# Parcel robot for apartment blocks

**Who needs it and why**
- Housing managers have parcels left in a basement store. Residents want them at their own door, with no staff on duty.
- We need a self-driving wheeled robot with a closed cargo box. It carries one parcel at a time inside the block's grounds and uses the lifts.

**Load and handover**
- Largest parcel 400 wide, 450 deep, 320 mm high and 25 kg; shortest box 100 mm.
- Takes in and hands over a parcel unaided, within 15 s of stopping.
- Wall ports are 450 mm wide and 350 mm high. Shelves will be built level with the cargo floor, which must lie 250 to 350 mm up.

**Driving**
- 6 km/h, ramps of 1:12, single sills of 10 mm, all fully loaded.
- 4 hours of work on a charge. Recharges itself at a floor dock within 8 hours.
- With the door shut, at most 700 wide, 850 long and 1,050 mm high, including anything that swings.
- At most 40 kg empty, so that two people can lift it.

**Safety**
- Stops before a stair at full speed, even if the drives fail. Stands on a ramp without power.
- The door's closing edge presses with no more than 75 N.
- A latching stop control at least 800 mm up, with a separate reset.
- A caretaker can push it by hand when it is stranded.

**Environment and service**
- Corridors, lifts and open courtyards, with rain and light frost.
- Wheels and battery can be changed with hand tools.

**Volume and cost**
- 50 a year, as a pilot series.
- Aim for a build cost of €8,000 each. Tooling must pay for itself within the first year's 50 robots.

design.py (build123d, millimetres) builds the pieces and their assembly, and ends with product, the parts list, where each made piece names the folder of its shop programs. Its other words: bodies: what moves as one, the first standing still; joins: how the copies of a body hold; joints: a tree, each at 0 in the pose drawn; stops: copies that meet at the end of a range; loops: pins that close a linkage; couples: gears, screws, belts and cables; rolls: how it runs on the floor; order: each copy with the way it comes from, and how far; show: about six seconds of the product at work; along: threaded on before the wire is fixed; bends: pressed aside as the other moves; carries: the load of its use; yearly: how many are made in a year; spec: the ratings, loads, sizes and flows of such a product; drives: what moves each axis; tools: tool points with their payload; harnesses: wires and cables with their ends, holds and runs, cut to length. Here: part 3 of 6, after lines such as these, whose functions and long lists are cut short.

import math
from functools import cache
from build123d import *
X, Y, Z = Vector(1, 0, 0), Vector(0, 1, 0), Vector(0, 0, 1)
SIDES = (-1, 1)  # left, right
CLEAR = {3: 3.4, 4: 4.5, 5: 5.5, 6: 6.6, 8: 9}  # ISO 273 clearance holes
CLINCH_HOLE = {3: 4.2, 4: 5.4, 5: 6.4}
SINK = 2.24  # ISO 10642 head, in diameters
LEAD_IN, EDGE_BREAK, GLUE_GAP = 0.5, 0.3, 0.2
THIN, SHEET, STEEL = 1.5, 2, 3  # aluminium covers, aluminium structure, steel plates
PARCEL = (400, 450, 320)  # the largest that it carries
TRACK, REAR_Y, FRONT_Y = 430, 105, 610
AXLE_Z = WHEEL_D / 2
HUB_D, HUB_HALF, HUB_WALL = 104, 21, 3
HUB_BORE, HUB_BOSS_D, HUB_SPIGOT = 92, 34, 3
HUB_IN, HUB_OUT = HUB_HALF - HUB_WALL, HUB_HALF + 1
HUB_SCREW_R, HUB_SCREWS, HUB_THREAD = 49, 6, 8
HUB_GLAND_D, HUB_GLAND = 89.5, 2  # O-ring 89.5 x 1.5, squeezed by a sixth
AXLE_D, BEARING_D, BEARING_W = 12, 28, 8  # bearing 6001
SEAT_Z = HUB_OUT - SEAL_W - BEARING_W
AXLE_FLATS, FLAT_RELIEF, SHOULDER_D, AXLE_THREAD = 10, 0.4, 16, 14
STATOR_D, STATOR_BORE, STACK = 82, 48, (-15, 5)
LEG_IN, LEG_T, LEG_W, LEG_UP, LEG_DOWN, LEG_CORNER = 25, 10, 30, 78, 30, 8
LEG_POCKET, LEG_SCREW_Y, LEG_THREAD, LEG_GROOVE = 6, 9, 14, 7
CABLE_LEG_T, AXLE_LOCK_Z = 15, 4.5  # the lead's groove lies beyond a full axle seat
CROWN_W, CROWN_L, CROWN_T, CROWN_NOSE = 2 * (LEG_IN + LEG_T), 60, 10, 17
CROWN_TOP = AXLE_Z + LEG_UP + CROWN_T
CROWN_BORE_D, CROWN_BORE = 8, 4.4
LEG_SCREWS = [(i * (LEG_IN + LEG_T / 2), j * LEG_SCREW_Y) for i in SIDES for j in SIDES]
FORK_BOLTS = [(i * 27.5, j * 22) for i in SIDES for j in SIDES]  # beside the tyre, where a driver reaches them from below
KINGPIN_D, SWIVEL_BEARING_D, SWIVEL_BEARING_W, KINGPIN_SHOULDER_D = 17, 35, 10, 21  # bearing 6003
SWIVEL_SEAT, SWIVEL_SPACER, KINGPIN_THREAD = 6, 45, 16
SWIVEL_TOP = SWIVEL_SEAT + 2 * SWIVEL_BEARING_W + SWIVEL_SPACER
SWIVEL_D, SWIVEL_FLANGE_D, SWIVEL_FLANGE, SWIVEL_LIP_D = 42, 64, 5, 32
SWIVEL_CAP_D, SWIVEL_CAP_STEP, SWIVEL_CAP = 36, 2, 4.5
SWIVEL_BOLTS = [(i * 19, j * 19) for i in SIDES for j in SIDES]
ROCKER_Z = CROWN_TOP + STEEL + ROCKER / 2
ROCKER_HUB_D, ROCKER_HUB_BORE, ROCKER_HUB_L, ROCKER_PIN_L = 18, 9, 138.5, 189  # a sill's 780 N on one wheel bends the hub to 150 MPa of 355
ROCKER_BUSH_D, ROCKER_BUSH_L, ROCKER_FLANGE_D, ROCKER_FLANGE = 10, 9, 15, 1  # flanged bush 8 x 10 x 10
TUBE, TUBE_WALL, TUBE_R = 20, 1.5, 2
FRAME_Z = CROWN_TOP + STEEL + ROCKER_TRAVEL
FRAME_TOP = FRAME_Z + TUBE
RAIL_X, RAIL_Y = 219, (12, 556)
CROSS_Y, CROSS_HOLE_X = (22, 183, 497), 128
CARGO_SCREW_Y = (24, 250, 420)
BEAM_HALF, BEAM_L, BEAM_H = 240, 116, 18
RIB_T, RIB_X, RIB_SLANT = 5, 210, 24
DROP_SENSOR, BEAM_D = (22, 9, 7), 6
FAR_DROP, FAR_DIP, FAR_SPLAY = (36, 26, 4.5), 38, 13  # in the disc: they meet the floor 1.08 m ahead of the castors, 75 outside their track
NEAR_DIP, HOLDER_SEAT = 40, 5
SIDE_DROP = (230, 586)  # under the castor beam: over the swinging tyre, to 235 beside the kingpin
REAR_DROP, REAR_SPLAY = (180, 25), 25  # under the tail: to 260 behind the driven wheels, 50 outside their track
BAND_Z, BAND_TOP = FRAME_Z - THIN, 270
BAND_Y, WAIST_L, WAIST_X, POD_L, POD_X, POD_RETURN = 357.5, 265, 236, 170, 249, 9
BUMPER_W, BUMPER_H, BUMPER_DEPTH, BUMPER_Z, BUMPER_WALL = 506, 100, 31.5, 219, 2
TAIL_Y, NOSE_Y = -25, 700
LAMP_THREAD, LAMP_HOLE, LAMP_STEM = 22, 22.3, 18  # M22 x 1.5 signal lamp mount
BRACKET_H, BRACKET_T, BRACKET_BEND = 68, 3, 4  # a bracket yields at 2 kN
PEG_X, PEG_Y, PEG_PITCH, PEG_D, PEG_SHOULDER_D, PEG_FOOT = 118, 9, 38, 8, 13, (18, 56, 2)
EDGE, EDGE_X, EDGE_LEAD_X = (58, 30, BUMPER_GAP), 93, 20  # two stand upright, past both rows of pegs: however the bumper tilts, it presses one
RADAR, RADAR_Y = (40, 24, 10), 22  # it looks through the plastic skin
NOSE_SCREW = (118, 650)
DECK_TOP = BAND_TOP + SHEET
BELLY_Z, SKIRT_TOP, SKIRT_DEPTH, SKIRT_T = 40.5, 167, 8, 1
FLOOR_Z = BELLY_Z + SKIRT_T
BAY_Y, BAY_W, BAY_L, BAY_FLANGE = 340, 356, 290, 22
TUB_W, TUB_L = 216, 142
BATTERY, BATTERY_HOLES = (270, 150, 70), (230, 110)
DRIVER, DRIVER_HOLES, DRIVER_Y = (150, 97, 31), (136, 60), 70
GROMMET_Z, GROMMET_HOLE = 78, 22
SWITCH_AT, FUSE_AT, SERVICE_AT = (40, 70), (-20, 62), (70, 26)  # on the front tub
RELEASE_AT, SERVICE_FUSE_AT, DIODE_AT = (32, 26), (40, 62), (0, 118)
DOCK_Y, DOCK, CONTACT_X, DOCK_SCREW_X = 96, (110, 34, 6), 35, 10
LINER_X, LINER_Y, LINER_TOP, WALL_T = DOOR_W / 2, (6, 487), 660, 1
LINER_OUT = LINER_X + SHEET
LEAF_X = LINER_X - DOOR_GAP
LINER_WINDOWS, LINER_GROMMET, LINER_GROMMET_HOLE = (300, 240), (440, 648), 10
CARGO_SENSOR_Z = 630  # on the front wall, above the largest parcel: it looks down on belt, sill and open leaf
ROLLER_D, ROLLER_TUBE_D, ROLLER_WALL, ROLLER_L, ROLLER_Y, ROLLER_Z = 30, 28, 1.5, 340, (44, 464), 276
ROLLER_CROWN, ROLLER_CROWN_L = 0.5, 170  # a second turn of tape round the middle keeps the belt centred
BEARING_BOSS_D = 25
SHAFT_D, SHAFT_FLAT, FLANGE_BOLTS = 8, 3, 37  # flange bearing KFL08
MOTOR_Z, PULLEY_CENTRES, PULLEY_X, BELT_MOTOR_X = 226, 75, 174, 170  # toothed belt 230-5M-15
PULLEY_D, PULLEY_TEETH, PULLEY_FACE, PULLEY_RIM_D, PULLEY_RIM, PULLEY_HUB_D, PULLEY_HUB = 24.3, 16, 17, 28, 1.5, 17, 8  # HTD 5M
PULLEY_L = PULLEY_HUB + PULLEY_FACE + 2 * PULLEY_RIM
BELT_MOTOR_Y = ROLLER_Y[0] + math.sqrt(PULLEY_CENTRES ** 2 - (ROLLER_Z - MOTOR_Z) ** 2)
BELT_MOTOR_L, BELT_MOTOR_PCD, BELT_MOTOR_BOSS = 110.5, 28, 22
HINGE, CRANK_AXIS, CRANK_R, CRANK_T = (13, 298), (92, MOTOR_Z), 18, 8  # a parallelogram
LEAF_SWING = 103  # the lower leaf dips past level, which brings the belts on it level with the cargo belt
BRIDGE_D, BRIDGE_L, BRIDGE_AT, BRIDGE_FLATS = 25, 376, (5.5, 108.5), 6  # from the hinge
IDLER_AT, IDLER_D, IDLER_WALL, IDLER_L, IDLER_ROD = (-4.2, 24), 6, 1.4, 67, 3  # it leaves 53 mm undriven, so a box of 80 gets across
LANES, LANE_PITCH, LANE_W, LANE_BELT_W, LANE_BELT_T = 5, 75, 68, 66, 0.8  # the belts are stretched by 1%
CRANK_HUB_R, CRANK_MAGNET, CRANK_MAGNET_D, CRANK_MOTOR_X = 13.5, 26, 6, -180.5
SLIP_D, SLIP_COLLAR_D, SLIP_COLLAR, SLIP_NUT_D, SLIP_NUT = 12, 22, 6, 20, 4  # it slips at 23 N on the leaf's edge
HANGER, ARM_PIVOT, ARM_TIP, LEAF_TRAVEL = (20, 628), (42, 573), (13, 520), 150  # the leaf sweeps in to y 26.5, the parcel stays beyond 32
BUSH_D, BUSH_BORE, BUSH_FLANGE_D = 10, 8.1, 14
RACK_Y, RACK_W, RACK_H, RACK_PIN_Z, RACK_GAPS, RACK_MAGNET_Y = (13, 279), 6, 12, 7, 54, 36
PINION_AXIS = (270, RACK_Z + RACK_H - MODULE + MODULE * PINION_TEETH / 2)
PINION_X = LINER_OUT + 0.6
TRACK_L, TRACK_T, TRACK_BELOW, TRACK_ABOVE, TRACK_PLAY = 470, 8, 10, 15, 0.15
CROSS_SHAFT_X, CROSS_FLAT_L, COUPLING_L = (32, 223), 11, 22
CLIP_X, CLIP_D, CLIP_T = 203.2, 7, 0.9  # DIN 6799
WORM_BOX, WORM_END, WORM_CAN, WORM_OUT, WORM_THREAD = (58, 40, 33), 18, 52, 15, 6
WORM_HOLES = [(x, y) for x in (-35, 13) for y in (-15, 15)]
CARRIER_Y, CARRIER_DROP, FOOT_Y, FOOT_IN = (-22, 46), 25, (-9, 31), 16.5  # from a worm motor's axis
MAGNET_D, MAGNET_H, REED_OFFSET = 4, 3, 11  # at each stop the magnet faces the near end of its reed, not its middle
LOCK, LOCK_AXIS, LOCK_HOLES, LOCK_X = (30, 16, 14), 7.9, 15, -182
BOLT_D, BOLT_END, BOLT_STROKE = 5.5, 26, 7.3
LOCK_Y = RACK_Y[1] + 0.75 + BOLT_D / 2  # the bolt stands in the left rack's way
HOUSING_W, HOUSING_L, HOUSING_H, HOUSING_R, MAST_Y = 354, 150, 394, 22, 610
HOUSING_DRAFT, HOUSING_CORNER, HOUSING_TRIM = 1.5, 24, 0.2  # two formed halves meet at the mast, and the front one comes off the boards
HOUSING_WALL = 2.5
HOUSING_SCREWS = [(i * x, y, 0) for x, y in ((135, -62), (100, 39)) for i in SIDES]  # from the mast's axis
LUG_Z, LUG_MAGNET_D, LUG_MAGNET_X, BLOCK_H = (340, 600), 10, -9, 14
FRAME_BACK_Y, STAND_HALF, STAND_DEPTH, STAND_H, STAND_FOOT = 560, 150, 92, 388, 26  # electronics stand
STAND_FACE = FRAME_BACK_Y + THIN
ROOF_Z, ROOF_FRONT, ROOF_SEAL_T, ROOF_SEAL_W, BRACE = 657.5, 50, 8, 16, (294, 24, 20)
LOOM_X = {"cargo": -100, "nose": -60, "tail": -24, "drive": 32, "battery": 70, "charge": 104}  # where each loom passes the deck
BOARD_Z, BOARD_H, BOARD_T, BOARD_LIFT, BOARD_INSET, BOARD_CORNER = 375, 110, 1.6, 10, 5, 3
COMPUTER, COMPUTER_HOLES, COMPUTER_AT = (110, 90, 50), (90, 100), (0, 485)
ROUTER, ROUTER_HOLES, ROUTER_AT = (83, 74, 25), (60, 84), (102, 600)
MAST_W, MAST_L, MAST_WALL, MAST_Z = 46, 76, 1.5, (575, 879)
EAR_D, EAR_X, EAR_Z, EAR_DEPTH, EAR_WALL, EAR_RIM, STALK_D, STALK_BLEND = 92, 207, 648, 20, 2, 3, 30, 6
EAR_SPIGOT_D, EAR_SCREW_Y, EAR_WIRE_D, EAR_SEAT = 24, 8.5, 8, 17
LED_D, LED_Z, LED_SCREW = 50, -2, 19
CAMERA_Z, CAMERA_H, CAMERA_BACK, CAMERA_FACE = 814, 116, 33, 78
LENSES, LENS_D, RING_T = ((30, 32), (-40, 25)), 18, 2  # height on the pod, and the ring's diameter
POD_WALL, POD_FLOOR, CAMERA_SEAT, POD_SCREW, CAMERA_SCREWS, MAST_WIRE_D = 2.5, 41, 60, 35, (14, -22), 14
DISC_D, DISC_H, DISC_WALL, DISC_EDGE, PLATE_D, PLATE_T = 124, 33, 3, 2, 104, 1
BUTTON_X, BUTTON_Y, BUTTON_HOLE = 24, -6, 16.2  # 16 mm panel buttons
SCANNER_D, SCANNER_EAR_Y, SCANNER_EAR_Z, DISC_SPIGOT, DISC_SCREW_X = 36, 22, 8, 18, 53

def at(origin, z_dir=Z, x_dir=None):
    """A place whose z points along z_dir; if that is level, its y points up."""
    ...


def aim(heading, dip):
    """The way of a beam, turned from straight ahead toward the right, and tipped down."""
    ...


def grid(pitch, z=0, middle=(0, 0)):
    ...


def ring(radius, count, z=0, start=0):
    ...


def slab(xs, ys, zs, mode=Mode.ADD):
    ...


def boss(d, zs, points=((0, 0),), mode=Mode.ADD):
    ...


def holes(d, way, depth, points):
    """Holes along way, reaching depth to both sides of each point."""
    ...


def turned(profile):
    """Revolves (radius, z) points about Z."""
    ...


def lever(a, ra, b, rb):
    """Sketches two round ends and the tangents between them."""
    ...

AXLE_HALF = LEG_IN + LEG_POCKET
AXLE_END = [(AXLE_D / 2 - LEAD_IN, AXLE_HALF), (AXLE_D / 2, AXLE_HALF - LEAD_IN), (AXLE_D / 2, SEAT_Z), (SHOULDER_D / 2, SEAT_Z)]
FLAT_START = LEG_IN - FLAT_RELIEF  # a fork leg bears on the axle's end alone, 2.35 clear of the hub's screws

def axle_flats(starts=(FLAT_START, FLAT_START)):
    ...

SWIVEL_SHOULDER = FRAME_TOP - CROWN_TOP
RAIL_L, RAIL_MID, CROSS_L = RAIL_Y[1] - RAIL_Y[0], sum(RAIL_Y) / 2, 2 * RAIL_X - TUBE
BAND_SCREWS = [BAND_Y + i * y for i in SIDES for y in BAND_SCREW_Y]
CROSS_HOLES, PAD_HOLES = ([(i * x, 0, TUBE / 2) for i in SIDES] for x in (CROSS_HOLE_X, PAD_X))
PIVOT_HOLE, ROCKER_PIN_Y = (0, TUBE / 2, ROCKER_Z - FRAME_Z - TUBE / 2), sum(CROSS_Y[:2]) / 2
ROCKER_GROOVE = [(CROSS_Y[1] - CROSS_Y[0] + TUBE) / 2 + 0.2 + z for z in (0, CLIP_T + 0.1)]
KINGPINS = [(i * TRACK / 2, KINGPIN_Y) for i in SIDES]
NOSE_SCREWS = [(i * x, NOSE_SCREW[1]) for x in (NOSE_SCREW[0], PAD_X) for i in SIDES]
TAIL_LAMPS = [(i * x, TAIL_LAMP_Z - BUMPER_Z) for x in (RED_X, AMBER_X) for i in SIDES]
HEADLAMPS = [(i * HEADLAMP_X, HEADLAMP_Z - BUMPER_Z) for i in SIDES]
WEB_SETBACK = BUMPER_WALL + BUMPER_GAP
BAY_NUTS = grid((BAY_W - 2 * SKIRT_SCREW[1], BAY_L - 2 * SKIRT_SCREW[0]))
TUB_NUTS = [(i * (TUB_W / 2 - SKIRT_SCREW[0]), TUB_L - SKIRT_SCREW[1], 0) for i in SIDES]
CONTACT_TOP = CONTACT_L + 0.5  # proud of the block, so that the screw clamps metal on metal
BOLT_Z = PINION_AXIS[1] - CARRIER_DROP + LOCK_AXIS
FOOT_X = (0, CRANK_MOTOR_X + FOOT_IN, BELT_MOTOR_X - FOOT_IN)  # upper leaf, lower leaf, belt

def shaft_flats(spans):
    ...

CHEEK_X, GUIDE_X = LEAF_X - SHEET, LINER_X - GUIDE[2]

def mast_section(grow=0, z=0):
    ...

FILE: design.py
def make_upper_ring():
    with BuildPart() as bezel:
        boss(LENSES[0][1], (0, RING_T))
        Hole(LENS_D / 2)
    return bezel.part


def make_lower_ring():
    with BuildPart() as bezel:
        boss(LENSES[1][1], (0, RING_T))
        Hole(LENS_D / 2)
    return bezel.part


SCANNER_EARS = [(0, i * SCANNER_EAR_Y, DISC_WALL) for i in SIDES]
FAR_SEATS = [at((i * FAR_DROP[0], *FAR_DROP[1:]), aim(i * FAR_SPLAY, FAR_DIP)) for i in SIDES]


def make_disc_base():
    """The scanner hangs in its spigot, on the disc's axis: it sweeps 15 above the mast, under the buttons and over the two drop sensors."""
    with BuildPart() as base:
        with Locations(*FAR_SEATS):
            Box(DROP_SENSOR[0] - 6, DROP_SENSOR[1], 10, align=(Align.CENTER, Align.CENTER, Align.MIN))
        split(bisect_by=Plane.XY)
        boss(DISC_D - 2 * DISC_WALL + 1.7, (0, DISC_WALL))
        with Locations(*FAR_SEATS):
            Box(DROP_SENSOR[0] + 0.6, DROP_SENSOR[1] + 0.2, 10, align=(Align.CENTER, Align.CENTER, Align.MAX), mode=Mode.SUBTRACT)
            Cylinder(BEAM_D / 2, 15, align=(Align.CENTER, Align.CENTER, Align.MIN), mode=Mode.SUBTRACT)
        holes(CLEAR[3], Z, DISC_WALL, [(i * DISC_SCREW_X, 0) for i in SIDES])
        extrude(mast_section(-MAST_WALL - 0.15), -DISC_SPIGOT)
        chamfer(base.faces().sort_by(Axis.Z)[0].edges(), 1)
        extrude(mast_section(-MAST_WALL - 2.2), DISC_SPIGOT, both=True, mode=Mode.SUBTRACT)
        boss(7, (-6, DISC_WALL), SCANNER_EARS)
        for i in SIDES:
            slab((-2.5, 2.5), (i * SCANNER_EAR_Y, i * (MAST_L / 2 - MAST_WALL - 1)), (-6, DISC_WALL))
        holes(1.7, Z, 7, SCANNER_EARS)
    return base.part


def make_disc_lug():
    """Bonded inside the disc, for a screw from below."""
    with BuildPart() as lug:
        slab((DISC_SCREW_X - 5, DISC_D), (-10, 10), (0, 8))
        boss(DISC_D - 2 * DISC_WALL - GLUE_GAP, (0, 8), mode=Mode.INTERSECT)
        holes(4, Z, 6, [(DISC_SCREW_X, 0)])
    return lug.part


BUTTONS = [(i * BUTTON_X, BUTTON_Y) for i in SIDES]  # stop, reset
DISC_BORE = [(DISC_D / 2 - DISC_WALL + 1, 0), (DISC_D / 2 - DISC_WALL + 1, DISC_WALL), (DISC_D / 2 - DISC_WALL, DISC_WALL),
             (DISC_D / 2 - DISC_WALL, DISC_H - DISC_WALL)]


def make_sensor_disc():
    """A cap of grey acrylic that passes the scanner's infrared."""
    with BuildPart() as disc:
        turned([*DISC_BORE, (0, DISC_H - DISC_WALL), (0, DISC_H), (DISC_D / 2, DISC_H), (DISC_D / 2, 1), (DISC_D / 2 - 1, 0)])
        fillet(disc.faces().sort_by(Axis.Z)[-1].edges(), DISC_EDGE)
        holes(BUTTON_HOLE, Z, DISC_H, BUTTONS)
    return disc.part


def make_button_plate():
    with BuildPart() as plate:
        boss(PLATE_D, (0, PLATE_T))
        holes(BUTTON_HOLE, Z, PLATE_T, BUTTONS)
    return plate.part


def dome(inset, way, mode=Mode.ADD, rim=EAR_RIM):
    """Half of a side lamp's flattened ball, above or below z = 0."""
    with BuildSketch(Plane.XZ) as quarter:
        Ellipse(EAR_D / 2 - rim - inset, EAR_DEPTH - inset)
        Rectangle(EAR_D, EAR_D, align=(Align.MIN, Align.MIN if way > 0 else Align.MAX), mode=Mode.INTERSECT)
    revolve(quarter.sketch, Axis.Z, mode=mode)


def make_lamp_cup():
    """The stalk covers the notches in the housing's corner, and its spigot is screwed to the stand."""
    seats = [(0, i * LED_SCREW) for i in SIDES]
    with BuildPart() as cup:
        boss(STALK_D, (STAND_HALF - EAR_X, -EAR_SEAT))
        with BuildSketch(Plane.YZ), Locations((DECK_TOP + HOUSING_H / 2 - EAR_Z, -EAR_X)):
            RectangleRounded(HOUSING_H + 0.4, HOUSING_W + 0.4, HOUSING_CORNER + 0.2)
        extrude(amount=STALK_D, both=True, mode=Mode.SUBTRACT)
        dome(0, -1, rim=0)
        fillet(cup.edges().filter_by_position(Axis.Z, -EAR_DEPTH, -EAR_SEAT), STALK_BLEND)
        add(sleeve(EAR_D - 0.2, EAR_D - 2 * EAR_RIM - 1.4, (0, EAR_RIM)))  # the rim round the lens
        fillet(cup.edges().group_by(Axis.Z)[-1].sort_by(SortBy.RADIUS)[-1], EAR_WALL)
        dome(EAR_WALL + 1, -1, Mode.SUBTRACT)
        boss(EAR_SPIGOT_D, (STAND_HALF - EAR_X, 2 - EAR_SEAT))
        boss(6, (-EAR_SEAT + 0.5, LED_Z), seats)
        holes(1.7, Z, 7, [(*p, LED_Z) for p in seats])
        boss(EAR_WIRE_D - 0.4, (STAND_HALF - EAR_X - 2.5, STAND_HALF - EAR_X))  # lines the hole in the stand
        holes(EAR_WIRE_D - 3, Z, EAR_X, [(0, 0)])
        holes(CLEAR[3], Z, EAR_X, [(i * EAR_SCREW_Y, 0) for i in SIDES])
    return cup.part


def make_amber_dome():
    with BuildPart() as lens:
        dome(1, 1)
        dome(EAR_WALL + 1, 1, Mode.SUBTRACT)
    return lens.part


# ---- Bought parts

SCREW_HEADS = {"ISO4762": {3: (5.5, 3), 4: (7, 4), 5: (8.5, 5), 6: (10, 6)}, "ISO7380": {3: (5.7, 1.65), 4: (7.6, 2.2), 5: (9.5, 2.75), 6: (10.5, 3.3)},
               "ISO7045": {3: (5.6, 2.4)}, "TAPPING": {2.2: (4.2, 1.8), 2.9: (5.5, 2.4), 4.2: (8, 3.5)}}


PLUGS = {"XT60": (15.5, 8.2, 8), "Mini-Fit 2x6": (26.4, 9.6, 9), "JST XH 2": (7.3, 5.7, 5), "JST XH 3": (9.8, 5.7, 5), "JST PH 3": (7.8, 4.5, 5),
         "JST GH 2": (3.8, 4.2, 3), "JST GH 3": (5, 4.2, 3), "JST GH 4": (6.2, 4.2, 3),
         "USB-A": (12.5, 5.1, 12), "RJ45": (11.9, 10.8, 13), "barrel": (6, 6, 9.5),
         "pluggable 3.81 2": (8.4, 11, 6)}  # width, height and depth of their sockets
REED_SWITCH, SPEAKER_H, CAMERA_SOCKET = (16, 6, 5), 14, 4
SWITCH_DEPTH, FUSE, DIODE, BUTTON_DEPTH = 32, (44, 18, 16), (29, 29, 11), 12.5
LAMP_PORT = {"in": ("JST XH 2", (0, 0, -LAMP_STEM), -Z, X)}
WORM_PORT = {"in": ("spade 2.8", (WORM_END - WORM_BOX[0] - WORM_CAN, 0, -WORM_BOX[2] / 2), -X, Z)}

PORTS = {  # where the wires meet a bought unit: kind, place, way out, row of the pins
    "Battery": {"in": ("XT60", (0, BATTERY[1] / 2, BATTERY[2] / 2), Y, X)},
    **{fuse: {end: ("spade 6.3", (i * 14, 0, FUSE[2]), Z, X) for end, i in zip(("in", "out"), SIDES)} for fuse in ("Fuse holder", "Service fuse")},
    "Main switch": {end: ("spade 6.3", tab, -Z, X) for end, tab in zip(("in", "out", "charge in", "charge out"), grid((11, 12), -SWITCH_DEPTH))},
    "Charge diode": {end: ("spade 6.3", (*tab, DIODE[2]), Z, X) for end, tab in (("dock", (-8, 8)), ("socket", (0, -8)), ("out", (8, 8)))},
    "Wheel driver": {"power": ("XT60", (-26, 20, DRIVER[2]), Z, X), "in": ("JST XH 3", (24, 20, DRIVER[2]), Z, X),
                     "safe": ("JST PH 3", (-52, 20, DRIVER[2]), Z, X),
                     **{f"motor {k}": ("Mini-Fit 2x6", (-i * 62, -15, DRIVER[2]), Z, Y) for k, i in enumerate(SIDES, 1)}},
    "Motor axle": {"in": ("lead", (0, 0, LEG_GROOVE / 2 - LEG_IN - CABLE_LEG_T), X, Y)},
    "Bridge motor": {"in": ("lead", (0, -SHAFT_D / 2, 0.95 - CHEEK_X), -Y, X)},
    "Safety edge": {"in": ("JST GH 2", (EDGE_LEAD_X, 0, -BRACKET_T - 1), -Z, X)},
    "Radar": {"in": ("JST GH 3", (0, 0, RADAR[2]), Z, X)},
    **{name: {"in": ("solder", (0, 0, -BUTTON_DEPTH), -Z, Y)} for name in ("Service socket", "Release switch")},
    "Computer": {"power": ("pluggable 3.81 2", (-COMPUTER[0] / 2, -25, 20), -X, Y), "net": ("RJ45", (-COMPUTER[0] / 2, 15, 14), -X, Y),
                 "can": ("JST XH 3", (COMPUTER[0] / 2, -22, 20), X, Y), "scanner": ("JST GH 4", (0, COMPUTER[1] / 2, 36), Y, X),
                 **{f"camera {k}": ("USB-A", (i * 11, COMPUTER[1] / 2, 24), Y, X) for k, i in enumerate(SIDES, 1)}},
    "Router": {"power": ("barrel", (-33, -ROUTER[1] / 2, 14), -Y, X), "net": ("RJ45", (-16, -ROUTER[1] / 2, 14), -Y, X)},
    "Tail lamp": LAMP_PORT, "Indicator": LAMP_PORT, "Headlamp": LAMP_PORT, "Upper motor": WORM_PORT, "Lower motor": WORM_PORT,
    "Belt motor": {"in": ("lead", (0, 0, -BELT_MOTOR_L), -Z, X)},
    "Door lock": {"in": ("solder", (0, -LOCK[1] / 2, LOCK_AXIS), -Y, X)},
    **{sensor: {"in": ("JST GH 3", (DROP_SENSOR[0] / 2, 0, DROP_SENSOR[2] / 2), X, Y)} for sensor in ("Drop sensor", "Door sensor", "Cargo sensor")},
    "End switch": {"in": ("lead", (-REED_SWITCH[0] / 2, 0, REED_SWITCH[2] / 2), -X, Y)},
    "Speaker": {"in": ("lead", (0, 0, SPEAKER_H), Z, X)},
    "LED module": {"in": ("solder", (0, 0, 0), -Z, X)},
    "Camera": {"in": ("JST GH 4", (0, 0, -CAMERA_SOCKET), -Z, X)},
    "Scanner": {"in": ("JST GH 4", (0, 0, 0), -Z, X)},
    **{button: {"in": ("solder", (0, -8, 3 - BUTTON_DEPTH), -Y, X)} for button in ("Stop button", "Reset button")},
}


def sockets(ports):
    for kind, point, out, row in ports.values():
        if kind in PLUGS:
            width, height, depth = PLUGS[kind]
            with Locations(at(point, out, row)):
                Box(width + 0.3, height + 0.3, 2 * depth, mode=Mode.SUBTRACT)
                Box(width / 2, 0.8, depth, align=(Align.CENTER, Align.CENTER, Align.MAX))  # the row of contacts


def screw(name):
    """A standard screw by its name, such as ISO4762 M4x16."""
    kind, size = name.split()
    d, length = map(float, size.lstrip("M").split("x"))
    head, high = SCREW_HEADS.get(kind, {}).get(d, (0, 0))
    with BuildPart() as part:
        boss(d, (0, length if kind == "STUD" else -length))
        if kind == "ISO10642":
            turned([(0, 0), (SINK * d / 2, 0), (0, -SINK * d / 2)])
        elif head:
            boss(head, (0, high))
            fillet(part.edges().sort_by(Axis.Z)[-1], high * (0.1 if kind == "ISO4762" else 0.8))
        if kind != "STUD":
            with BuildSketch(Plane.XY.offset(high)):
                RegularPolygon(d * (0.4 if kind == "ISO4762" else 0.28), 6, major_radius=False)
            extrude(amount=-0.4 * d, mode=Mode.SUBTRACT)
    return part.part


def make_grip_screw():
    """The pin keeps a common key out, and so the shell on."""
    with BuildPart() as part:
        add(screw("ISO7380 M4x8"))
        boss(1, (0, 2))
    return part.part


def sleeve(d, bore, zs):
    with BuildPart() as part:
        boss(d, zs)
        if bore:
            boss(bore, zs, mode=Mode.SUBTRACT)
    return part.part


def nut(d, flats, high):
    with BuildPart() as part:
        with BuildSketch():
            RegularPolygon(flats / 2, 6, major_radius=False)
            Circle(d / 2, mode=Mode.SUBTRACT)
        extrude(amount=high)
    return part.part


def lock_nut(d):
    """ISO 10511, with a nylon insert."""
    flats, hexagon, high = {4: (7, 3.2, 5), 5: (8, 4.7, 6.2)}[d]
    with BuildPart() as part:
        add(nut(d, flats, hexagon))
        turned([(d / 2, hexagon), (0.47 * flats, hexagon), (0.4 * flats, high), (d / 2, high)])
    return part.part


def make_shaft_clip():
    with BuildPart() as clip:
        add(sleeve(2 * CLIP_D, CLIP_D, (0, CLIP_T)))
        slab((0, CLIP_D), (-3, 3), (0, CLIP_T), Mode.SUBTRACT)
    return clip.part


def clinch_nut(d):
    body, high = {3: (6.3, 1.5), 4: (7.9, 2), 5: (8.7, 2)}[d]
    with BuildPart() as part:
        boss(body, (0, high))
        boss(CLINCH_HOLE[d], (-0.9, 0))
        Hole(d / 2)
    return part.part


def grommet(hole, t):
    with BuildPart() as part:
        turned([(hole / 2 - 2, 2), (hole / 2 + 2.5, 2), (hole / 2 + 2.5, 0), (hole / 2, 0), (hole / 2, -t), (hole / 2 + 0.8, -t), (hole / 2 + 0.8, -t - 1),
                (hole / 2, -t - 2), (hole / 2 - 2, -t - 2)])
    return part.part


BALL_D = 4.76


def bearing_outer(bore, d, width):
    """The outer ring with its two seals."""
    race = (bore + d) / 2
    with BuildPart() as outer:
        add(sleeve(d, race - 2.8, (0, width)))
        boss(race + 3, (0.8, width - 0.8), mode=Mode.SUBTRACT)
        with Locations((0, 0, width / 2)):
            Torus(race / 2, BALL_D / 2 + 0.02, mode=Mode.SUBTRACT)
    return outer.part


def bearing_inner(bore, d, width, balls):
    """The inner ring with the balls."""
    race = (bore + d) / 2
    with BuildPart() as inner:
        add(sleeve(race - 2.9, bore, (0, width)))
        with Locations((0, 0, width / 2)), PolarLocations(race / 2, balls):
            Sphere(BALL_D / 2)
    return inner.part


def make_o_ring():
    with BuildPart() as part:
        Torus(HUB_GLAND_D / 2 + 0.75, 0.75)
    return part.part


def make_motor_axle():
    end = -LEG_IN - CABLE_LEG_T
    with BuildPart() as axle:
        turned([(0, AXLE_HALF), *AXLE_END, (SHOULDER_D / 2, -SEAT_Z), (AXLE_D / 2, -SEAT_Z), (AXLE_D / 2, end), (0, end)])
        boss(STATOR_BORE, (-8, -5))  # stator carrier
        axle_flats((LEG_IN, FLAT_START))  # the cable leg's seat has no floor, and bears on the shoulders
        holes(5, Z, AXLE_THREAD, [(0, 0, AXLE_HALF)])
        holes(6, Z, -end - 8, [(0, 0, end)])  # the lead's cores are potted in the axle
        slab((-LEG_GROOVE / 2, AXLE_D), (-LEG_GROOVE / 2, LEG_GROOVE / 2), (end, end + LEG_GROOVE), Mode.SUBTRACT)
    return axle.part


SLOTS, POLES, TOOTH_W, YOKE_D, SHOE_D = 18, 20, 5, 54, 79


def make_stator():
    with BuildPart() as stator:
        with BuildSketch(Plane.XY.offset(STACK[0])):
            Circle(STATOR_D / 2)
            Circle(SHOE_D / 2, mode=Mode.SUBTRACT)
            with PolarLocations(SHOE_D / 2, SLOTS, start_angle=180 / SLOTS):
                Rectangle(6, 2, mode=Mode.SUBTRACT)
            with PolarLocations((YOKE_D + SHOE_D) / 4, SLOTS):
                Rectangle((SHOE_D - YOKE_D) / 2 + 1, TOOTH_W)
            Circle(YOKE_D / 2)
            Circle(STATOR_BORE / 2, mode=Mode.SUBTRACT)
        extrude(amount=STACK[1] - STACK[0])
    return stator.part


def make_winding():
    with BuildPart() as winding:
        with Locations((0, 0, sum(STACK) / 2)), PolarLocations((YOKE_D + SHOE_D) / 4 - 0.2, SLOTS):
            Box((SHOE_D - YOKE_D) / 2 - 0.9, 1.9 * TOOTH_W, STACK[1] - STACK[0] + 4.4)
            Box((SHOE_D - YOKE_D) / 2 + 0.5, TOOTH_W, STACK[1] - STACK[0], mode=Mode.SUBTRACT)
        add(sleeve(YOKE_D + 2, YOKE_D - 3, (STACK[1], STACK[1] + 2)))  # the coils' links
    return winding.part


def make_magnet_ring():
    with BuildPart() as rotor:
        add(sleeve(HUB_BORE - 0.06, STATOR_D + 1, STACK))
        with PolarLocations(STATOR_D / 2 + 1, POLES):
            Box(3, 1.5, 4 * HUB_HALF, mode=Mode.SUBTRACT)
    return rotor.part


def make_brake_magnet():
    """Coil pot, springs and armature, nested in the stator."""
    with BuildPart() as brake:
        turned([(SHOULDER_D / 2, -5), (STATOR_BORE / 2 - 1, -5), (STATOR_BORE / 2 - 1, 8.5), (40, 8.5), (40, 14.7), (HUB_BOSS_D / 2 + 1, 14.7),
                (HUB_BOSS_D / 2 + 1, SEAT_Z - 1), (SHOULDER_D / 2, SEAT_Z - 1)])
    return brake.part


def make_worm_motor():
    """Its mounting face lies on z = 0, and the motor points to -x."""
    back = WORM_END - WORM_BOX[0]
    with BuildPart() as motor:
        slab((back, WORM_END), (-WORM_BOX[1] / 2, WORM_BOX[1] / 2), (-WORM_BOX[2], 0))
        fillet(motor.edges().filter_by(Axis.Z), 3)
        with Locations(at((back - WORM_CAN / 2, 0, -WORM_BOX[2] / 2), X)):
            Cylinder(15.75, WORM_CAN)
        boss(13, (0, 1))
        Hole(SHAFT_D / 2 + 0.05)
        holes(4, Z, WORM_THREAD, WORM_HOLES)
    return motor.part


def motor_shaft(zs, flats):
    with BuildPart() as shaft:
        boss(SHAFT_D, zs)
        shaft_flats(flats)
    return shaft.part


def make_belt_motor():
    with BuildPart() as motor:
        boss(36, (-39.5, 0))
        boss(35.8, (14 - BELT_MOTOR_L, -39.5))
        boss(30, (-BELT_MOTOR_L, 14 - BELT_MOTOR_L))  # encoder
        boss(BELT_MOTOR_BOSS, (0, 2.5))
        holes(SHAFT_D + 0.1, Z, 15, [(0, 0)])
        holes(3, Z, 7, ring(BELT_MOTOR_PCD / 2, 4, start=45))
    return motor.part


def make_coupling():
    """Set screws on flats tie both racks to the worm and to each other, so that the bolt and the reeds at one of them serve both."""
    with BuildPart() as coupling:
        Cylinder(SHAFT_D, COUPLING_L)
        Hole(SHAFT_D / 2)
        holes(4, Y, SHAFT_D, [(0, SHAFT_D, i * COUPLING_L / 4) for i in SIDES])
    return coupling.part


SLIP_SCREW = (0, SLIP_COLLAR_D / 2, -CRANK_T - SLIP_COLLAR / 2)


def make_slip_hub():
    with BuildPart() as hub:
        boss(SLIP_COLLAR_D, (-CRANK_T - SLIP_COLLAR, -CRANK_T))
        boss(SLIP_D, (-CRANK_T, 0))
        Hole(SHAFT_D / 2)
        holes(4, Y, SLIP_COLLAR_D / 2, [SLIP_SCREW])
    return hub.part


def make_bridge_motor():
    """The roller's fixed axle, with the gear motor that lies in its tube."""
    with BuildPart() as axle:
        Cylinder(SHAFT_D / 2, 2 * LEAF_X)
        boss(BRIDGE_D - 5, (10 - BRIDGE_L / 2, 100 - BRIDGE_L / 2))
        for i in SIDES:
            for j in SIDES:
                slab((-SHAFT_D, SHAFT_D), (i * BRIDGE_FLATS / 2, i * SHAFT_D), (j * (CHEEK_X - 0.1), j * LEAF_X), Mode.SUBTRACT)
    return axle.part


def make_bridge_roller():
    with BuildPart() as roller:
        Cylinder(BRIDGE_D / 2, BRIDGE_L)
        chamfer(roller.edges().filter_by(GeomType.CIRCLE), 1)
        Cylinder(BRIDGE_D / 2 - 2, BRIDGE_L - 19.8, mode=Mode.SUBTRACT)
        Hole(SHAFT_D / 2 + 0.05)
    return roller.part


def make_bridge_belt():
    """Round the bridge roller and an idler. Its origin lies on the hinge."""
    with BuildPart() as belt:
        for grow, mode in ((LANE_BELT_T, Mode.ADD), (0, Mode.SUBTRACT)):
            with BuildSketch():
                lever(BRIDGE_AT, BRIDGE_D / 2 + grow, IDLER_AT, IDLER_D / 2 + grow)
            extrude(amount=LANE_BELT_W / 2, both=True, mode=mode)
    return belt.part


def make_roller_lagging():
    with BuildPart() as lagging:
        Cylinder(ROLLER_D / 2 - ROLLER_CROWN, ROLLER_L)
        Cylinder(ROLLER_D / 2, ROLLER_CROWN_L)
        Hole(ROLLER_TUBE_D / 2)
    return lagging.part


def make_rocker_bush():
    with BuildPart() as bush:
        boss(ROCKER_FLANGE_D, (0, ROCKER_FLANGE))
        boss(ROCKER_BUSH_D + 0.04, (-ROCKER_BUSH_L, 0))
        Hole(BUSH_BORE / 2)
    return bush.part


def make_safety_edge():
    with BuildPart() as edge:
        Box(*EDGE, align=(Align.CENTER, Align.CENTER, Align.MIN))
        fillet(edge.edges().filter_by(Axis.X).group_by(Axis.Z)[-1], 10)
        boss(PEG_D, (-BRACKET_T - 1, 0), [(EDGE_LEAD_X, 0)])
        sockets(PORTS["Safety edge"])
    return edge.part


def make_pulley():
    with BuildPart() as pulley:
        with BuildSketch(Plane.XY.offset(PULLEY_HUB + PULLEY_RIM)):
            Circle(PULLEY_D / 2)
            with PolarLocations(PULLEY_D / 2 - 0.6, PULLEY_TEETH):
                Circle(1.55, mode=Mode.SUBTRACT)
        extrude(amount=PULLEY_FACE)
        for z in (PULLEY_HUB, PULLEY_L - PULLEY_RIM):
            boss(PULLEY_RIM_D, (z, z + PULLEY_RIM))
        boss(PULLEY_HUB_D, (0, PULLEY_HUB))
        Hole(SHAFT_D / 2)
        for way in (X, Y):
            holes(4, way, SHAFT_D, [way * SHAFT_D + Z * PULLEY_HUB / 2])
    return pulley.part


LOCK_TAPS, LOCK_WALL = [(i * LOCK_HOLES / 2, 0, 0) for i in SIDES], 1.2


def make_door_lock():
    """Frame and coil of the solenoid; its plunger runs along x."""
    with BuildPart() as frame:
        Box(*LOCK, align=(Align.CENTER, Align.CENTER, Align.MIN))
        holes(BOLT_D + 0.2, X, LOCK[0], [(0, 0, LOCK_AXIS)])
        holes(3, Z, LOCK_WALL + 1, LOCK_TAPS)
    return frame.part


def make_lock_bolt():
    """The plunger, as its own spring holds it out."""
    with BuildPart() as bolt:
        boss(BOLT_D, (BOLT_STROKE - 8, BOLT_STROKE + BOLT_END))
        chamfer(bolt.edges().sort_by(Axis.Z)[-1], LEAD_IN)
        boss(2, (BOLT_STROKE - BOLT_END, 0))
    return bolt.part


def endless_belt(centres, d, t, width, pitch=0):
    """Round two like wheels, the first at the origin and the second along x."""
    with BuildPart() as belt:
        with BuildSketch(), Locations((centres / 2, 0)):
            SlotCenterToCenter(centres, d + 2 * t)
            SlotCenterToCenter(centres, d, mode=Mode.SUBTRACT)
            if pitch:  # teeth on the free runs only
                with GridLocations(pitch, d - 0.6, round(centres / pitch) - 3, 2):
                    Circle(1.45)
        extrude(amount=width / 2, both=True)
    return belt.part


def make_flange_bearing():
    with BuildPart() as housing:
        with BuildSketch():
            for i in SIDES:
                lever((0, 0), 13.5, (0, i * FLANGE_BOLTS / 2), 5.5)
        extrude(amount=4)
        boss(BEARING_BOSS_D, (0, 9))
        Hole(6.1)
        holes(CLEAR[4], Z, 4, [(0, i * FLANGE_BOLTS / 2) for i in SIDES])
    return housing.part


def lamp_body(d):
    with BuildPart() as body:
        turned([(0, -LAMP_STEM), (LAMP_THREAD / 2, -LAMP_STEM), (LAMP_THREAD / 2, 0), (d / 2, 0), (d / 2, 2.5), (d / 2 - 0.5, 3), (d / 2 - 3.5, 3),
                (d / 2 - 3.5, 1), (0, 1)])
        sockets(LAMP_PORT)
    return body.part


def lens(d, low, rim, crown):
    """A disc with a domed top."""
    with BuildPart() as part:
        with BuildSketch(Plane.XZ):
            with BuildLine():
                Polyline((0, crown), (0, low), (d / 2, low), (d / 2, rim))
                TangentArc((0, crown), (d / 2, rim), tangent=(1, 0))
            make_face()
        revolve(axis=Axis.Z)
    return part.part


def button_body(d, high):
    with BuildPart() as body:
        boss(d, (0, high))
        fillet(body.edges().sort_by(Axis.Z)[-1], 1)
        boss(16, (-BUTTON_DEPTH, 0))
    return body.part


def make_main_switch():
    with BuildPart() as switch:
        boss(30, (0, 4))
        slab((-3, 3), (-13, 13), (4, 12))
        boss(LAMP_THREAD, (-SWITCH_DEPTH, 0))
    return switch.part


def make_release_switch():
    with BuildPart() as switch:
        add(button_body(19, 5))
        slab((-1, 1), (-4, 4), (0, 5), Mode.SUBTRACT)  # keyway
    return switch.part


def cased_unit(size, d=0, fixings=(), ports=None, fins=0):
    """A closed unit that stands on z = 0, with tapped holes from below."""
    with BuildPart() as unit:
        with BuildSketch():
            RectangleRounded(*size[:2], min(size) / 8)
        extrude(amount=size[2])
        if fins:
            with Locations((0, 0, size[2])), GridLocations(size[0] / (fins + 2), 0, fins, 1):
                Box(4, size[1], 16, mode=Mode.SUBTRACT)
        if d:
            holes(d, Z, 2.2 * d, fixings)
        sockets(PORTS.get(ports, {}))
    return unit.part


def flanged_unit(size, fixings, ports, fins=0):
    """A closed unit on a base plate, which is screwed on from the front."""
    with BuildPart() as unit:
        add(cased_unit(size, ports=ports, fins=fins))
        with BuildSketch():
            RectangleRounded(fixings[0] + 10, fixings[1] + 9, 3)
        extrude(amount=SHEET)
        holes(CLEAR[4], Z, SHEET, grid(fixings))
    return unit.part


def make_drop_sensor():
    """Its back lies on z = 0, and it looks along z."""
    with BuildPart() as sensor:
        add(cased_unit(DROP_SENSOR, ports="Drop sensor"))
        holes(BEAM_D - 1, Z, 0.5, [(0, 0, DROP_SENSOR[2])])
    return sensor.part


def make_speaker():
    with BuildPart() as speaker:
        turned([(0, 4), (16, 0), (20, 0), (20, 3), (12, 7), (12, SPEAKER_H), (0, SPEAKER_H)])
    return speaker.part


def make_camera():
    """Two camera modules on one carrier board, with a socket on its back."""
    spots = [(0, y) for y, _ in LENSES]
    with BuildPart() as camera:
        with BuildSketch():
            lever(spots[0], 12, spots[1], 12)
        extrude(amount=BOARD_T)
        boss(LENS_D - 0.4, (BOARD_T, CAMERA_FACE + RING_T - CAMERA_SEAT - 0.3), spots)
        with Locations(*[(*p, CAMERA_FACE + RING_T - CAMERA_SEAT) for p in spots]):
            Cone(2, 7, 2, align=(Align.CENTER, Align.CENTER, Align.MAX), mode=Mode.SUBTRACT)
        slab((-4.5, 4.5), (-3, 3), (-CAMERA_SOCKET, 0))
        sockets(PORTS["Camera"])
        holes(2.4, Z, BOARD_T, [(0, y) for y in CAMERA_SCREWS])
    return camera.part


def make_scanner():
    with BuildPart() as scanner:
        add(cased_unit((SCANNER_D, SCANNER_D, 10), ports="Scanner"))
        boss(SCANNER_D - 2, (10, 24))
        with BuildSketch(Plane.XY.offset(SCANNER_EAR_Z)):
            SlotCenterToCenter(2 * SCANNER_EAR_Y, 7, rotation=90)
        extrude(amount=SHEET)
        holes(2.4, Z, DISC_H, [(0, i * SCANNER_EAR_Y) for i in SIDES])
    return scanner.part


def low_screw(thread, shoulder, head):
    """M3 with a thin slotted head, on a shoulder 4 across if it has one."""
    with BuildPart() as part:
        boss(3, (-thread, 0))
        boss(4, (0, shoulder + head))
        boss(7, (shoulder, shoulder + head))
        slab((-0.4, 0.4), (-4, 4), (shoulder + head / 2, shoulder + head), Mode.SUBTRACT)
    return part.part


def make_led_module():
    with BuildPart() as module:
        boss(LED_D, (0, BOARD_T))
        with Locations(*ring(LED_D / 4, 6, BOARD_T)):
            Box(3.5, 2.8, 2)
        holes(2.4, Z, BOARD_T, [(0, i * LED_SCREW) for i in SIDES])
    return module.part


def make_parcel():
    with BuildPart() as parcel:
        Box(*PARCEL, align=(Align.CENTER, Align.CENTER, Align.MIN))
        with Locations((0, 0, PARCEL[2] / 2)):
            Box(*(size - 2 for size in PARCEL), mode=Mode.SUBTRACT)
    return parcel.part


MOUNT_H = 4.5


def make_tie_mount():
    """The bundle lies along x, on the bridge."""
    with BuildPart() as mount:
        slab((-8, 8), (-8, 8), (0, 1.2))
        slab((-4, 4), (-2.5, 2.5), (1.2, MOUNT_H))
        slab((-2.2, 2.2), (-8, 8), (1.2, MOUNT_H - 1.3), Mode.SUBTRACT)
    return mount.part


# ---- Where the copies stand

WHEELS = [at((i * TRACK / 2, y, AXLE_Z), X * i) for y in (REAR_Y, FRONT_Y) for i in SIDES]  # z points outward
DRIVEN, CASTORS = WHEELS[:2], WHEELS[2:]
INBOARD = Rot(0, 180, 0)
FORKS = [at((i * TRACK / 2, REAR_Y, CROWN_TOP), Z, X * i) for i in SIDES] + [Pos(i * TRACK / 2, FRONT_Y, CROWN_TOP) for i in SIDES]
SWIVELS = [Pos(*p, CROWN_TOP) for p in KINGPINS]
RIBS = [Pos(i * (RIB_X - (BEAM_L / 2 - STEEL) * math.tan(math.radians(RIB_SLANT))), RAIL_Y[1] + BEAM_L / 2,
            FRAME_TOP - STEEL) * Rot(0, 0, i * RIB_SLANT) * at((0, 0, 0), X) for i in SIDES]
BAY, FRONT_TUB, REAR_TUB = Pos(0, BAY_Y, FLOOR_Z), Pos(0, BAY_Y + BAY_L / 2, FLOOR_Z), at((0, BAY_Y - BAY_L / 2, FLOOR_Z), Z, -X)
MAIN_SWITCH, SERVICE_SOCKET, RELEASE_SWITCH = (FRONT_TUB * at((TUB_W / 2, *p), X) for p in (SWITCH_AT, SERVICE_AT, RELEASE_AT))
TAIL, NOSE = at((0, TAIL_Y, BUMPER_Z), -Y), at((0, NOSE_Y, BUMPER_Z), Y)
LAMPS = [TAIL * Pos(p) for p in TAIL_LAMPS] + [NOSE * Pos(p) for p in HEADLAMPS]
SKIRT_NUTS = [BAY * Pos(p) for p in BAY_NUTS] + [place * Pos(p) for place in (REAR_TUB, FRONT_TUB) for p in TUB_NUTS]
ROLLERS = [at((0, y, ROLLER_Z), X) for y in ROLLER_Y]
WORM_MOTORS = [at((-WORM_BOX[2] / 2, *PINION_AXIS), -X), at((CRANK_MOTOR_X, *CRANK_AXIS), -X)]
BELT_MOTOR = at((BELT_MOTOR_X, BELT_MOTOR_Y, MOTOR_Z), X)
CRANK = WORM_MOTORS[1] * Pos(0, 0, WORM_OUT + SLIP_COLLAR) * Rot(0, 0, -90)
PULLEYS = [ROLLERS[0] * Pos(0, 0, PULLEY_X), BELT_MOTOR * Pos(0, 0, PULLEY_X - BELT_MOTOR_X)]
FEET = [(x, axis[0] + y, axis[1] - CARRIER_DROP) for x, axis in zip(FOOT_X, (PINION_AXIS, CRANK_AXIS, CRANK_AXIS)) for y in FOOT_Y]
DOOR_LOCK = at((LOCK_X, LOCK_Y, BOLT_Z - LOCK_AXIS), Z, -X)
LEAF_PIN = (HINGE[0] + CRANK_R, HINGE[1])
CRANK_OPEN = Vector(CRANK_AXIS) + Vector(CRANK_MAGNET, REED_OFFSET).rotate(Axis.Z, LEAF_SWING)
REEDS = [*[at((-LINER_OUT - TRACK_T, RACK_MAGNET_Y + s, HANGER[1]), -X) for s in (-REED_OFFSET, LEAF_TRAVEL + REED_OFFSET)],
         at((-LINER_OUT, CRANK_AXIS[0] + CRANK_MAGNET, MOTOR_Z - REED_OFFSET), -X, -Z),
         at((-LINER_OUT, CRANK_OPEN.X, CRANK_OPEN.Y), -X)]  # each lies along its magnet's way
HOLDERS = [*[Pos(i * REAR_DROP[0], REAR_DROP[1], FRAME_Z) * Rot(0, 0, 180 + i * REAR_SPLAY) for i in SIDES],
           *[Pos(i * SIDE_DROP[0], SIDE_DROP[1], FRAME_TOP - STEEL) * Rot(0, 0, -90 * i) for i in SIDES],
           at((0, LINER_Y[1] - WALL_T, CARGO_SENSOR_Z), Y, X)]
*DROP_SEATS, CARGO_SENSOR_SEAT = [holder * at((0, 0, -HOLDER_SEAT), aim(0, NEAR_DIP)) for holder in HOLDERS]
DROP_SEATS += [Pos(0, MAST_Y, MAST_Z[1]) * seat * Pos(0, 0, -DROP_SENSOR[2]) for seat in FAR_SEATS]
ROCKER_PIVOT = at((0, ROCKER_PIN_Y, ROCKER_Z), Y)
BRIDGE = at((0, HINGE[0] + BRIDGE_AT[0], HINGE[1] + BRIDGE_AT[1]), X)
LANE_X = [(k - (LANES - 1) / 2) * LANE_PITCH for k in range(LANES)]
IDLERS = [at((x, *HINGE), X) * Pos(IDLER_AT) for x in LANE_X]
EARS = [at((i * EAR_X, MAST_Y, EAR_Z), X * i) for i in SIDES]
PODS = [at((0, MAST_Y, CAMERA_Z), Y * i) for i in SIDES]
DISC = Pos(0, MAST_Y, MAST_Z[1])
BUTTON_SEATS = [DISC * Pos(*p, DISC_H + PLATE_T) for p in BUTTONS]


def each(places, *inner):
    return [place * local for place in places for local in inner]


def lifted(places, z):
    return each(places, Pos(0, 0, z))


def both(x, points, way=1):
    """On the left and on the right at (y, z), facing outward or inward."""
    return [at((i * x, *p), X * i * way) for i in SIDES for p in points]


def on_flat(z):
    """A set screw, 5 long, whose tip bears on a shaft's flat."""
    return at((0, SHAFT_FLAT + 5, z), Y)


BAND_SEATS = [at((i * RAIL_X, y, FRAME_Z), -Z) for i in SIDES for y in BAND_SCREWS]
CARGO_SEATS = [Pos(i * RAIL_X, y, FRAME_TOP) for i in SIDES for y in CARGO_SCREW_Y]
TAIL_SEATS = [Pos(x, CROSS_Y[0], FRAME_TOP) for x, _, _ in CROSS_HOLES + PAD_HOLES]
BAY_SEATS = [at((i * CROSS_HOLE_X, y, FRAME_Z), -Z) for y in CROSS_Y[1:] for i in SIDES]
NOSE_SEATS = [Pos(*p, FRAME_TOP) for p in NOSE_SCREWS]
HOUSING_LUGS = [at((i * (HOUSING_W / 2 - HOUSING_WALL), MAST_Y, z), Y * j, X * i) for j in SIDES for i in SIDES for z in LUG_Z]
HOUSING_SEATS = [at((x, MAST_Y + y, DECK_TOP), -Z) for x, y, _ in HOUSING_SCREWS]
HUB_BEARINGS = each(WHEELS, Pos(0, 0, SEAT_Z), INBOARD * Pos(0, 0, SEAT_Z))
SWIVEL_BEARINGS = each(SWIVELS, Pos(0, 0, SWIVEL_TOP - SWIVEL_BEARING_W), Pos(0, 0, SWIVEL_SEAT))
ROLLER_BEARINGS = both(LINER_OUT, [(y, ROLLER_Z) for y in ROLLER_Y])
WEBS = lifted([TAIL, NOSE], -WEB_SETBACK)
FLATS_LEVEL, CLIP_FROM_ABOVE = Rot(0, 0, 90), Rot(0, 0, -90)
PINIONS, COUPLINGS = both(PINION_X, [PINION_AXIS]), both(CROSS_SHAFT_X[0], [PINION_AXIS])

BEAM_TIE_Y = RAIL_Y[1] + 18

MOUNTS = {  # tie mounts: the copy, the place on it, its normal, and the way the bundle runs
    **{f"{loom} beam": ("Castor beam-1", (LOOM_X[loom], BEAM_TIE_Y, FRAME_TOP), Z, Y) for loom in ("cargo", "tail", "drive", "battery", "charge")},
    **{f"{loom} cross {k}": (f"Cross member-{k}", (LOOM_X[loom], CROSS_Y[k - 1], FRAME_TOP), Z, Y) for loom in ("tail", "drive") for k in (2, 3)},
    **{f"nose {i}": ("Castor beam-1", (i * 122, 612, FRAME_TOP), Z, X) for i in SIDES},
    **{f"side {i}": ("Castor beam-1", (i * 202, BEAM_TIE_Y, FRAME_TOP), Z, X) for i in SIDES},
    **{f"rear {i}": ("Cross member-1", (i * 148, CROSS_Y[0] + TUBE / 2, FRAME_Z + TUBE / 2), Y, Z) for i in SIDES},
    **{f"lamps {i}": ("Tail bracket-1", (i * 100, TAIL_Y + WEB_SETBACK + BRACKET_T, 228), Y, X) for i in SIDES},
    "tail end": ("Cross member-1", (LOOM_X["tail"], CROSS_Y[0] + TUBE / 2, FRAME_Z + TUBE / 2), Y, Z),
    "battery wall": ("Battery bay-1", (45, BAY_Y + BAY_L / 2, 125), Y, Z),
    "charge wall": ("Front tub-1", (TUB_W / 2 - THIN, 570, 125), -X, Z),
    "nose middle": ("Nose bracket-1", (20, NOSE_SCREW[1], FRAME_TOP + BRACKET_T), Z, X),
    "ear middle": ("Stand-1", (-45, STAND_FACE, 616), Y, X),
    "ear low": ("Stand-1", (-120, STAND_FACE, 490), Y, Z),
    "ear left": ("Stand-1", (-100, STAND_FACE, 580), Y, Z),
    "ear right": ("Stand roof-1", (75, 598, ROOF_Z - THIN), -Z, X),
    "stop": ("Stand-1", (STAND_HALF - THIN, 622, 470), -X, Z),
    "mast": ("Stand-1", (THIN - STAND_HALF, 622, 470), X, Z),
    **{name: ("Liner left-1", (-LINER_X, y, 207), X, Y) for name, y in (("liner front", 430), ("liner middle", 350), ("liner rear", 255))},
    "liner crank": ("Liner left-1", (-LINER_OUT, 157, 230), -X, Y),
    "liner hinge": ("Liner left-1", (-LINER_OUT, 60, 322), -X, Y),
    "liner door": ("Liner left-1", (-LINER_OUT, 66, 375), -X, Z),
    "carrier": ("Motor carrier-1", (-60, 118, MOTOR_Z - CARRIER_DROP), Z, X),
    "riser low": ("Liner left-1", (-LINER_OUT, 405, 310), -X, Z),
    "riser middle": ("Liner left-1", (-LINER_OUT, 422, 435), -X, Z),
    "riser high": ("Liner left-1", (-LINER_OUT, LINER_GROMMET[0], 560), -X, Z),
    **{f"track {name}": ("Liner left-1", (-LINER_OUT, 110 + 90 * k, 595), -X, Y) for k, name in enumerate(("rear", "middle", "front", "corner"))},
    "lock": ("Liner left-1", (-LINER_X, 372, 642), X, Y),
    "wall": ("Liner wall-1", (-100, LINER_Y[1] - WALL_T, 642), -Y, X),
}

PLACES = {
    # Frame
    "Rail": [Pos(i * RAIL_X, RAIL_MID, FRAME_Z + TUBE / 2) for i in SIDES],
    "Cross member": [Pos(0, y, FRAME_Z + TUBE / 2) for y in CROSS_Y],
    "Castor beam": [Pos(0, RAIL_Y[1], FRAME_TOP)],
    "Beam rib": RIBS,
    "Fork plate": lifted(FORKS[:2], STEEL),
    "Fork nut": each(FORKS[:2], *[Pos(*p, STEEL) for p in FORK_BOLTS]),
    "Rocker": [Pos(0, REAR_Y, ROCKER_Z)],
    "Rocker hub": [ROCKER_PIVOT],
    "Rocker bush": lifted([ROCKER_PIVOT * INBOARD, ROCKER_PIVOT], ROCKER_HUB_L / 2),
    "Rocker pin": [ROCKER_PIVOT],
    "Rocker clip": each([ROCKER_PIVOT * INBOARD, ROCKER_PIVOT], Pos(0, 0, ROCKER_GROOVE[0]) * CLIP_FROM_ABOVE),
    "Rivet nut": BAND_SEATS + CARGO_SEATS + TAIL_SEATS + BAY_SEATS + NOSE_SEATS,
    # Wheels
    "Tyre": WHEELS,
    "Hub shell": WHEELS,
    "Hub cover": each(WHEELS, INBOARD),
    "Hub screw": each(WHEELS, *[INBOARD * Pos(p) for p in ring(HUB_SCREW_R, HUB_SCREWS, HUB_HALF)]),
    "Hub seal": lifted(WHEELS, HUB_GLAND / 2 - HUB_IN),
    "Lip seal": HUB_BEARINGS,
    "Bearing outer": HUB_BEARINGS,
    "Bearing inner": HUB_BEARINGS,
    "Motor axle": each(DRIVEN, FLATS_LEVEL),
    "Stator": DRIVEN,
    "Winding": DRIVEN,
    "Magnet ring": DRIVEN,
    "Encoder board": DRIVEN,
    "Encoder ring": DRIVEN,
    "Brake magnet": DRIVEN,
    "Brake disc": DRIVEN,
    "Front axle": each(CASTORS, FLATS_LEVEL),
    # Forks and swivels
    "Fork leg": lifted(WHEELS + each(CASTORS, INBOARD), LEG_IN),
    "Cable leg": lifted(each(DRIVEN, INBOARD), LEG_IN),
    "Axle screw": lifted(WHEELS + each(CASTORS, INBOARD), LEG_IN + LEG_T),
    "Axle set screw": each(DRIVEN, at((0, -AXLE_FLATS / 2 - 20, -LEG_IN - AXLE_LOCK_Z), -Y)),
    "Rear crown": FORKS[:2],
    "Castor crown": FORKS[2:],
    "Leg screw": each(FORKS, *[Pos(*p, -CROWN_BORE) for p in LEG_SCREWS]),
    "Fork bolt": each(FORKS[:2], *[at((*p, -CROWN_T), -Z) for p in FORK_BOLTS]),
    "Kingpin": SWIVELS,
    "Kingpin screw": each(SWIVELS, at((0, 0, -CROWN_T), -Z)),
    "Swivel housing": SWIVELS,
    "Swivel bearing outer": SWIVEL_BEARINGS,
    "Swivel bearing inner": SWIVEL_BEARINGS,
    "Swivel spacer": lifted(SWIVELS, (SWIVEL_SEAT + SWIVEL_TOP) / 2),
    "Swivel cap": lifted(SWIVELS, SWIVEL_TOP),
    "Swivel screw": lifted(SWIVELS, SWIVEL_TOP + SWIVEL_CAP),
    "Swivel bolt": each(SWIVELS, *[Pos(*p, SWIVEL_SHOULDER + SWIVEL_FLANGE) for p in SWIVEL_BOLTS]),
    "Swivel nut": each(SWIVELS, *[at((*p, SWIVEL_SHOULDER - STEEL), -Z) for p in SWIVEL_BOLTS]),
    # Underbody
    "Battery bay": [BAY],
    "Rear tub": [REAR_TUB],
    "Front tub": [FRONT_TUB],
    "Bay screw": lifted(BAY_SEATS, THIN),
    "Side cover": [at((i * (BAY_W / 2 + SKIRT_DEPTH), BAY_Y, BELLY_Z), X * i) for i in SIDES],
    "End cover": [at((0, BAY_Y + i * (BAY_L / 2 + TUB_L + SKIRT_DEPTH), BELLY_Z), Y * i) for i in SIDES],
    "Cover nut": lifted(SKIRT_NUTS, THIN),
    "Cover screw": each(SKIRT_NUTS, at((0, 0, -SKIRT_T), -Z)),
    "Battery": lifted([BAY], THIN),
    "Battery screw": [BAY * at(p, -Z) for p in grid(BATTERY_HOLES)],
    "Bay grommet": [at((0, BAY_Y + BAY_L / 2, GROMMET_Z), Y)],
    "Wheel driver": [REAR_TUB * Pos(0, DRIVER_Y, THIN)],
    "Driver screw": [REAR_TUB * at(p, -Z) for p in grid(DRIVER_HOLES, middle=(0, DRIVER_Y))],
    "Main switch": [MAIN_SWITCH],
    "Service socket": [SERVICE_SOCKET],
    "Release switch": [RELEASE_SWITCH],
    "Fuse holder": [FRONT_TUB * Pos(*FUSE_AT, THIN)],
    "Service fuse": [FRONT_TUB * at((*SERVICE_FUSE_AT, THIN), Z, -X)],
    "Charge diode": [FRONT_TUB * Pos(*DIODE_AT, THIN)],
    "Fuse screw": [FRONT_TUB * at(p, -Z) for p in (FUSE_AT, SERVICE_FUSE_AT)],
    "Diode screw": [FRONT_TUB * at(DIODE_AT, -Z)],
    "Dock block": [FRONT_TUB * Pos(0, DOCK_Y)],
    "Dock screw": [FRONT_TUB * Pos(i * DOCK_SCREW_X, DOCK_Y, THIN) for i in SIDES],
    "Charge contact": [FRONT_TUB * Pos(i * CONTACT_X, DOCK_Y, -DOCK[2]) for i in SIDES],
    "Contact washer": [FRONT_TUB * Pos(i * CONTACT_X, DOCK_Y, CONTACT_TOP - DOCK[2]) for i in SIDES],
    "Contact screw": [FRONT_TUB * Pos(i * CONTACT_X, DOCK_Y, CONTACT_TOP - DOCK[2] + 1) for i in SIDES],
    # Band and lamps
    "Side band": [at((i * WAIST_X, BAND_Y, BAND_Z), Z, X * i) for i in SIDES],
    "Band screw": lifted(BAND_SEATS, THIN),
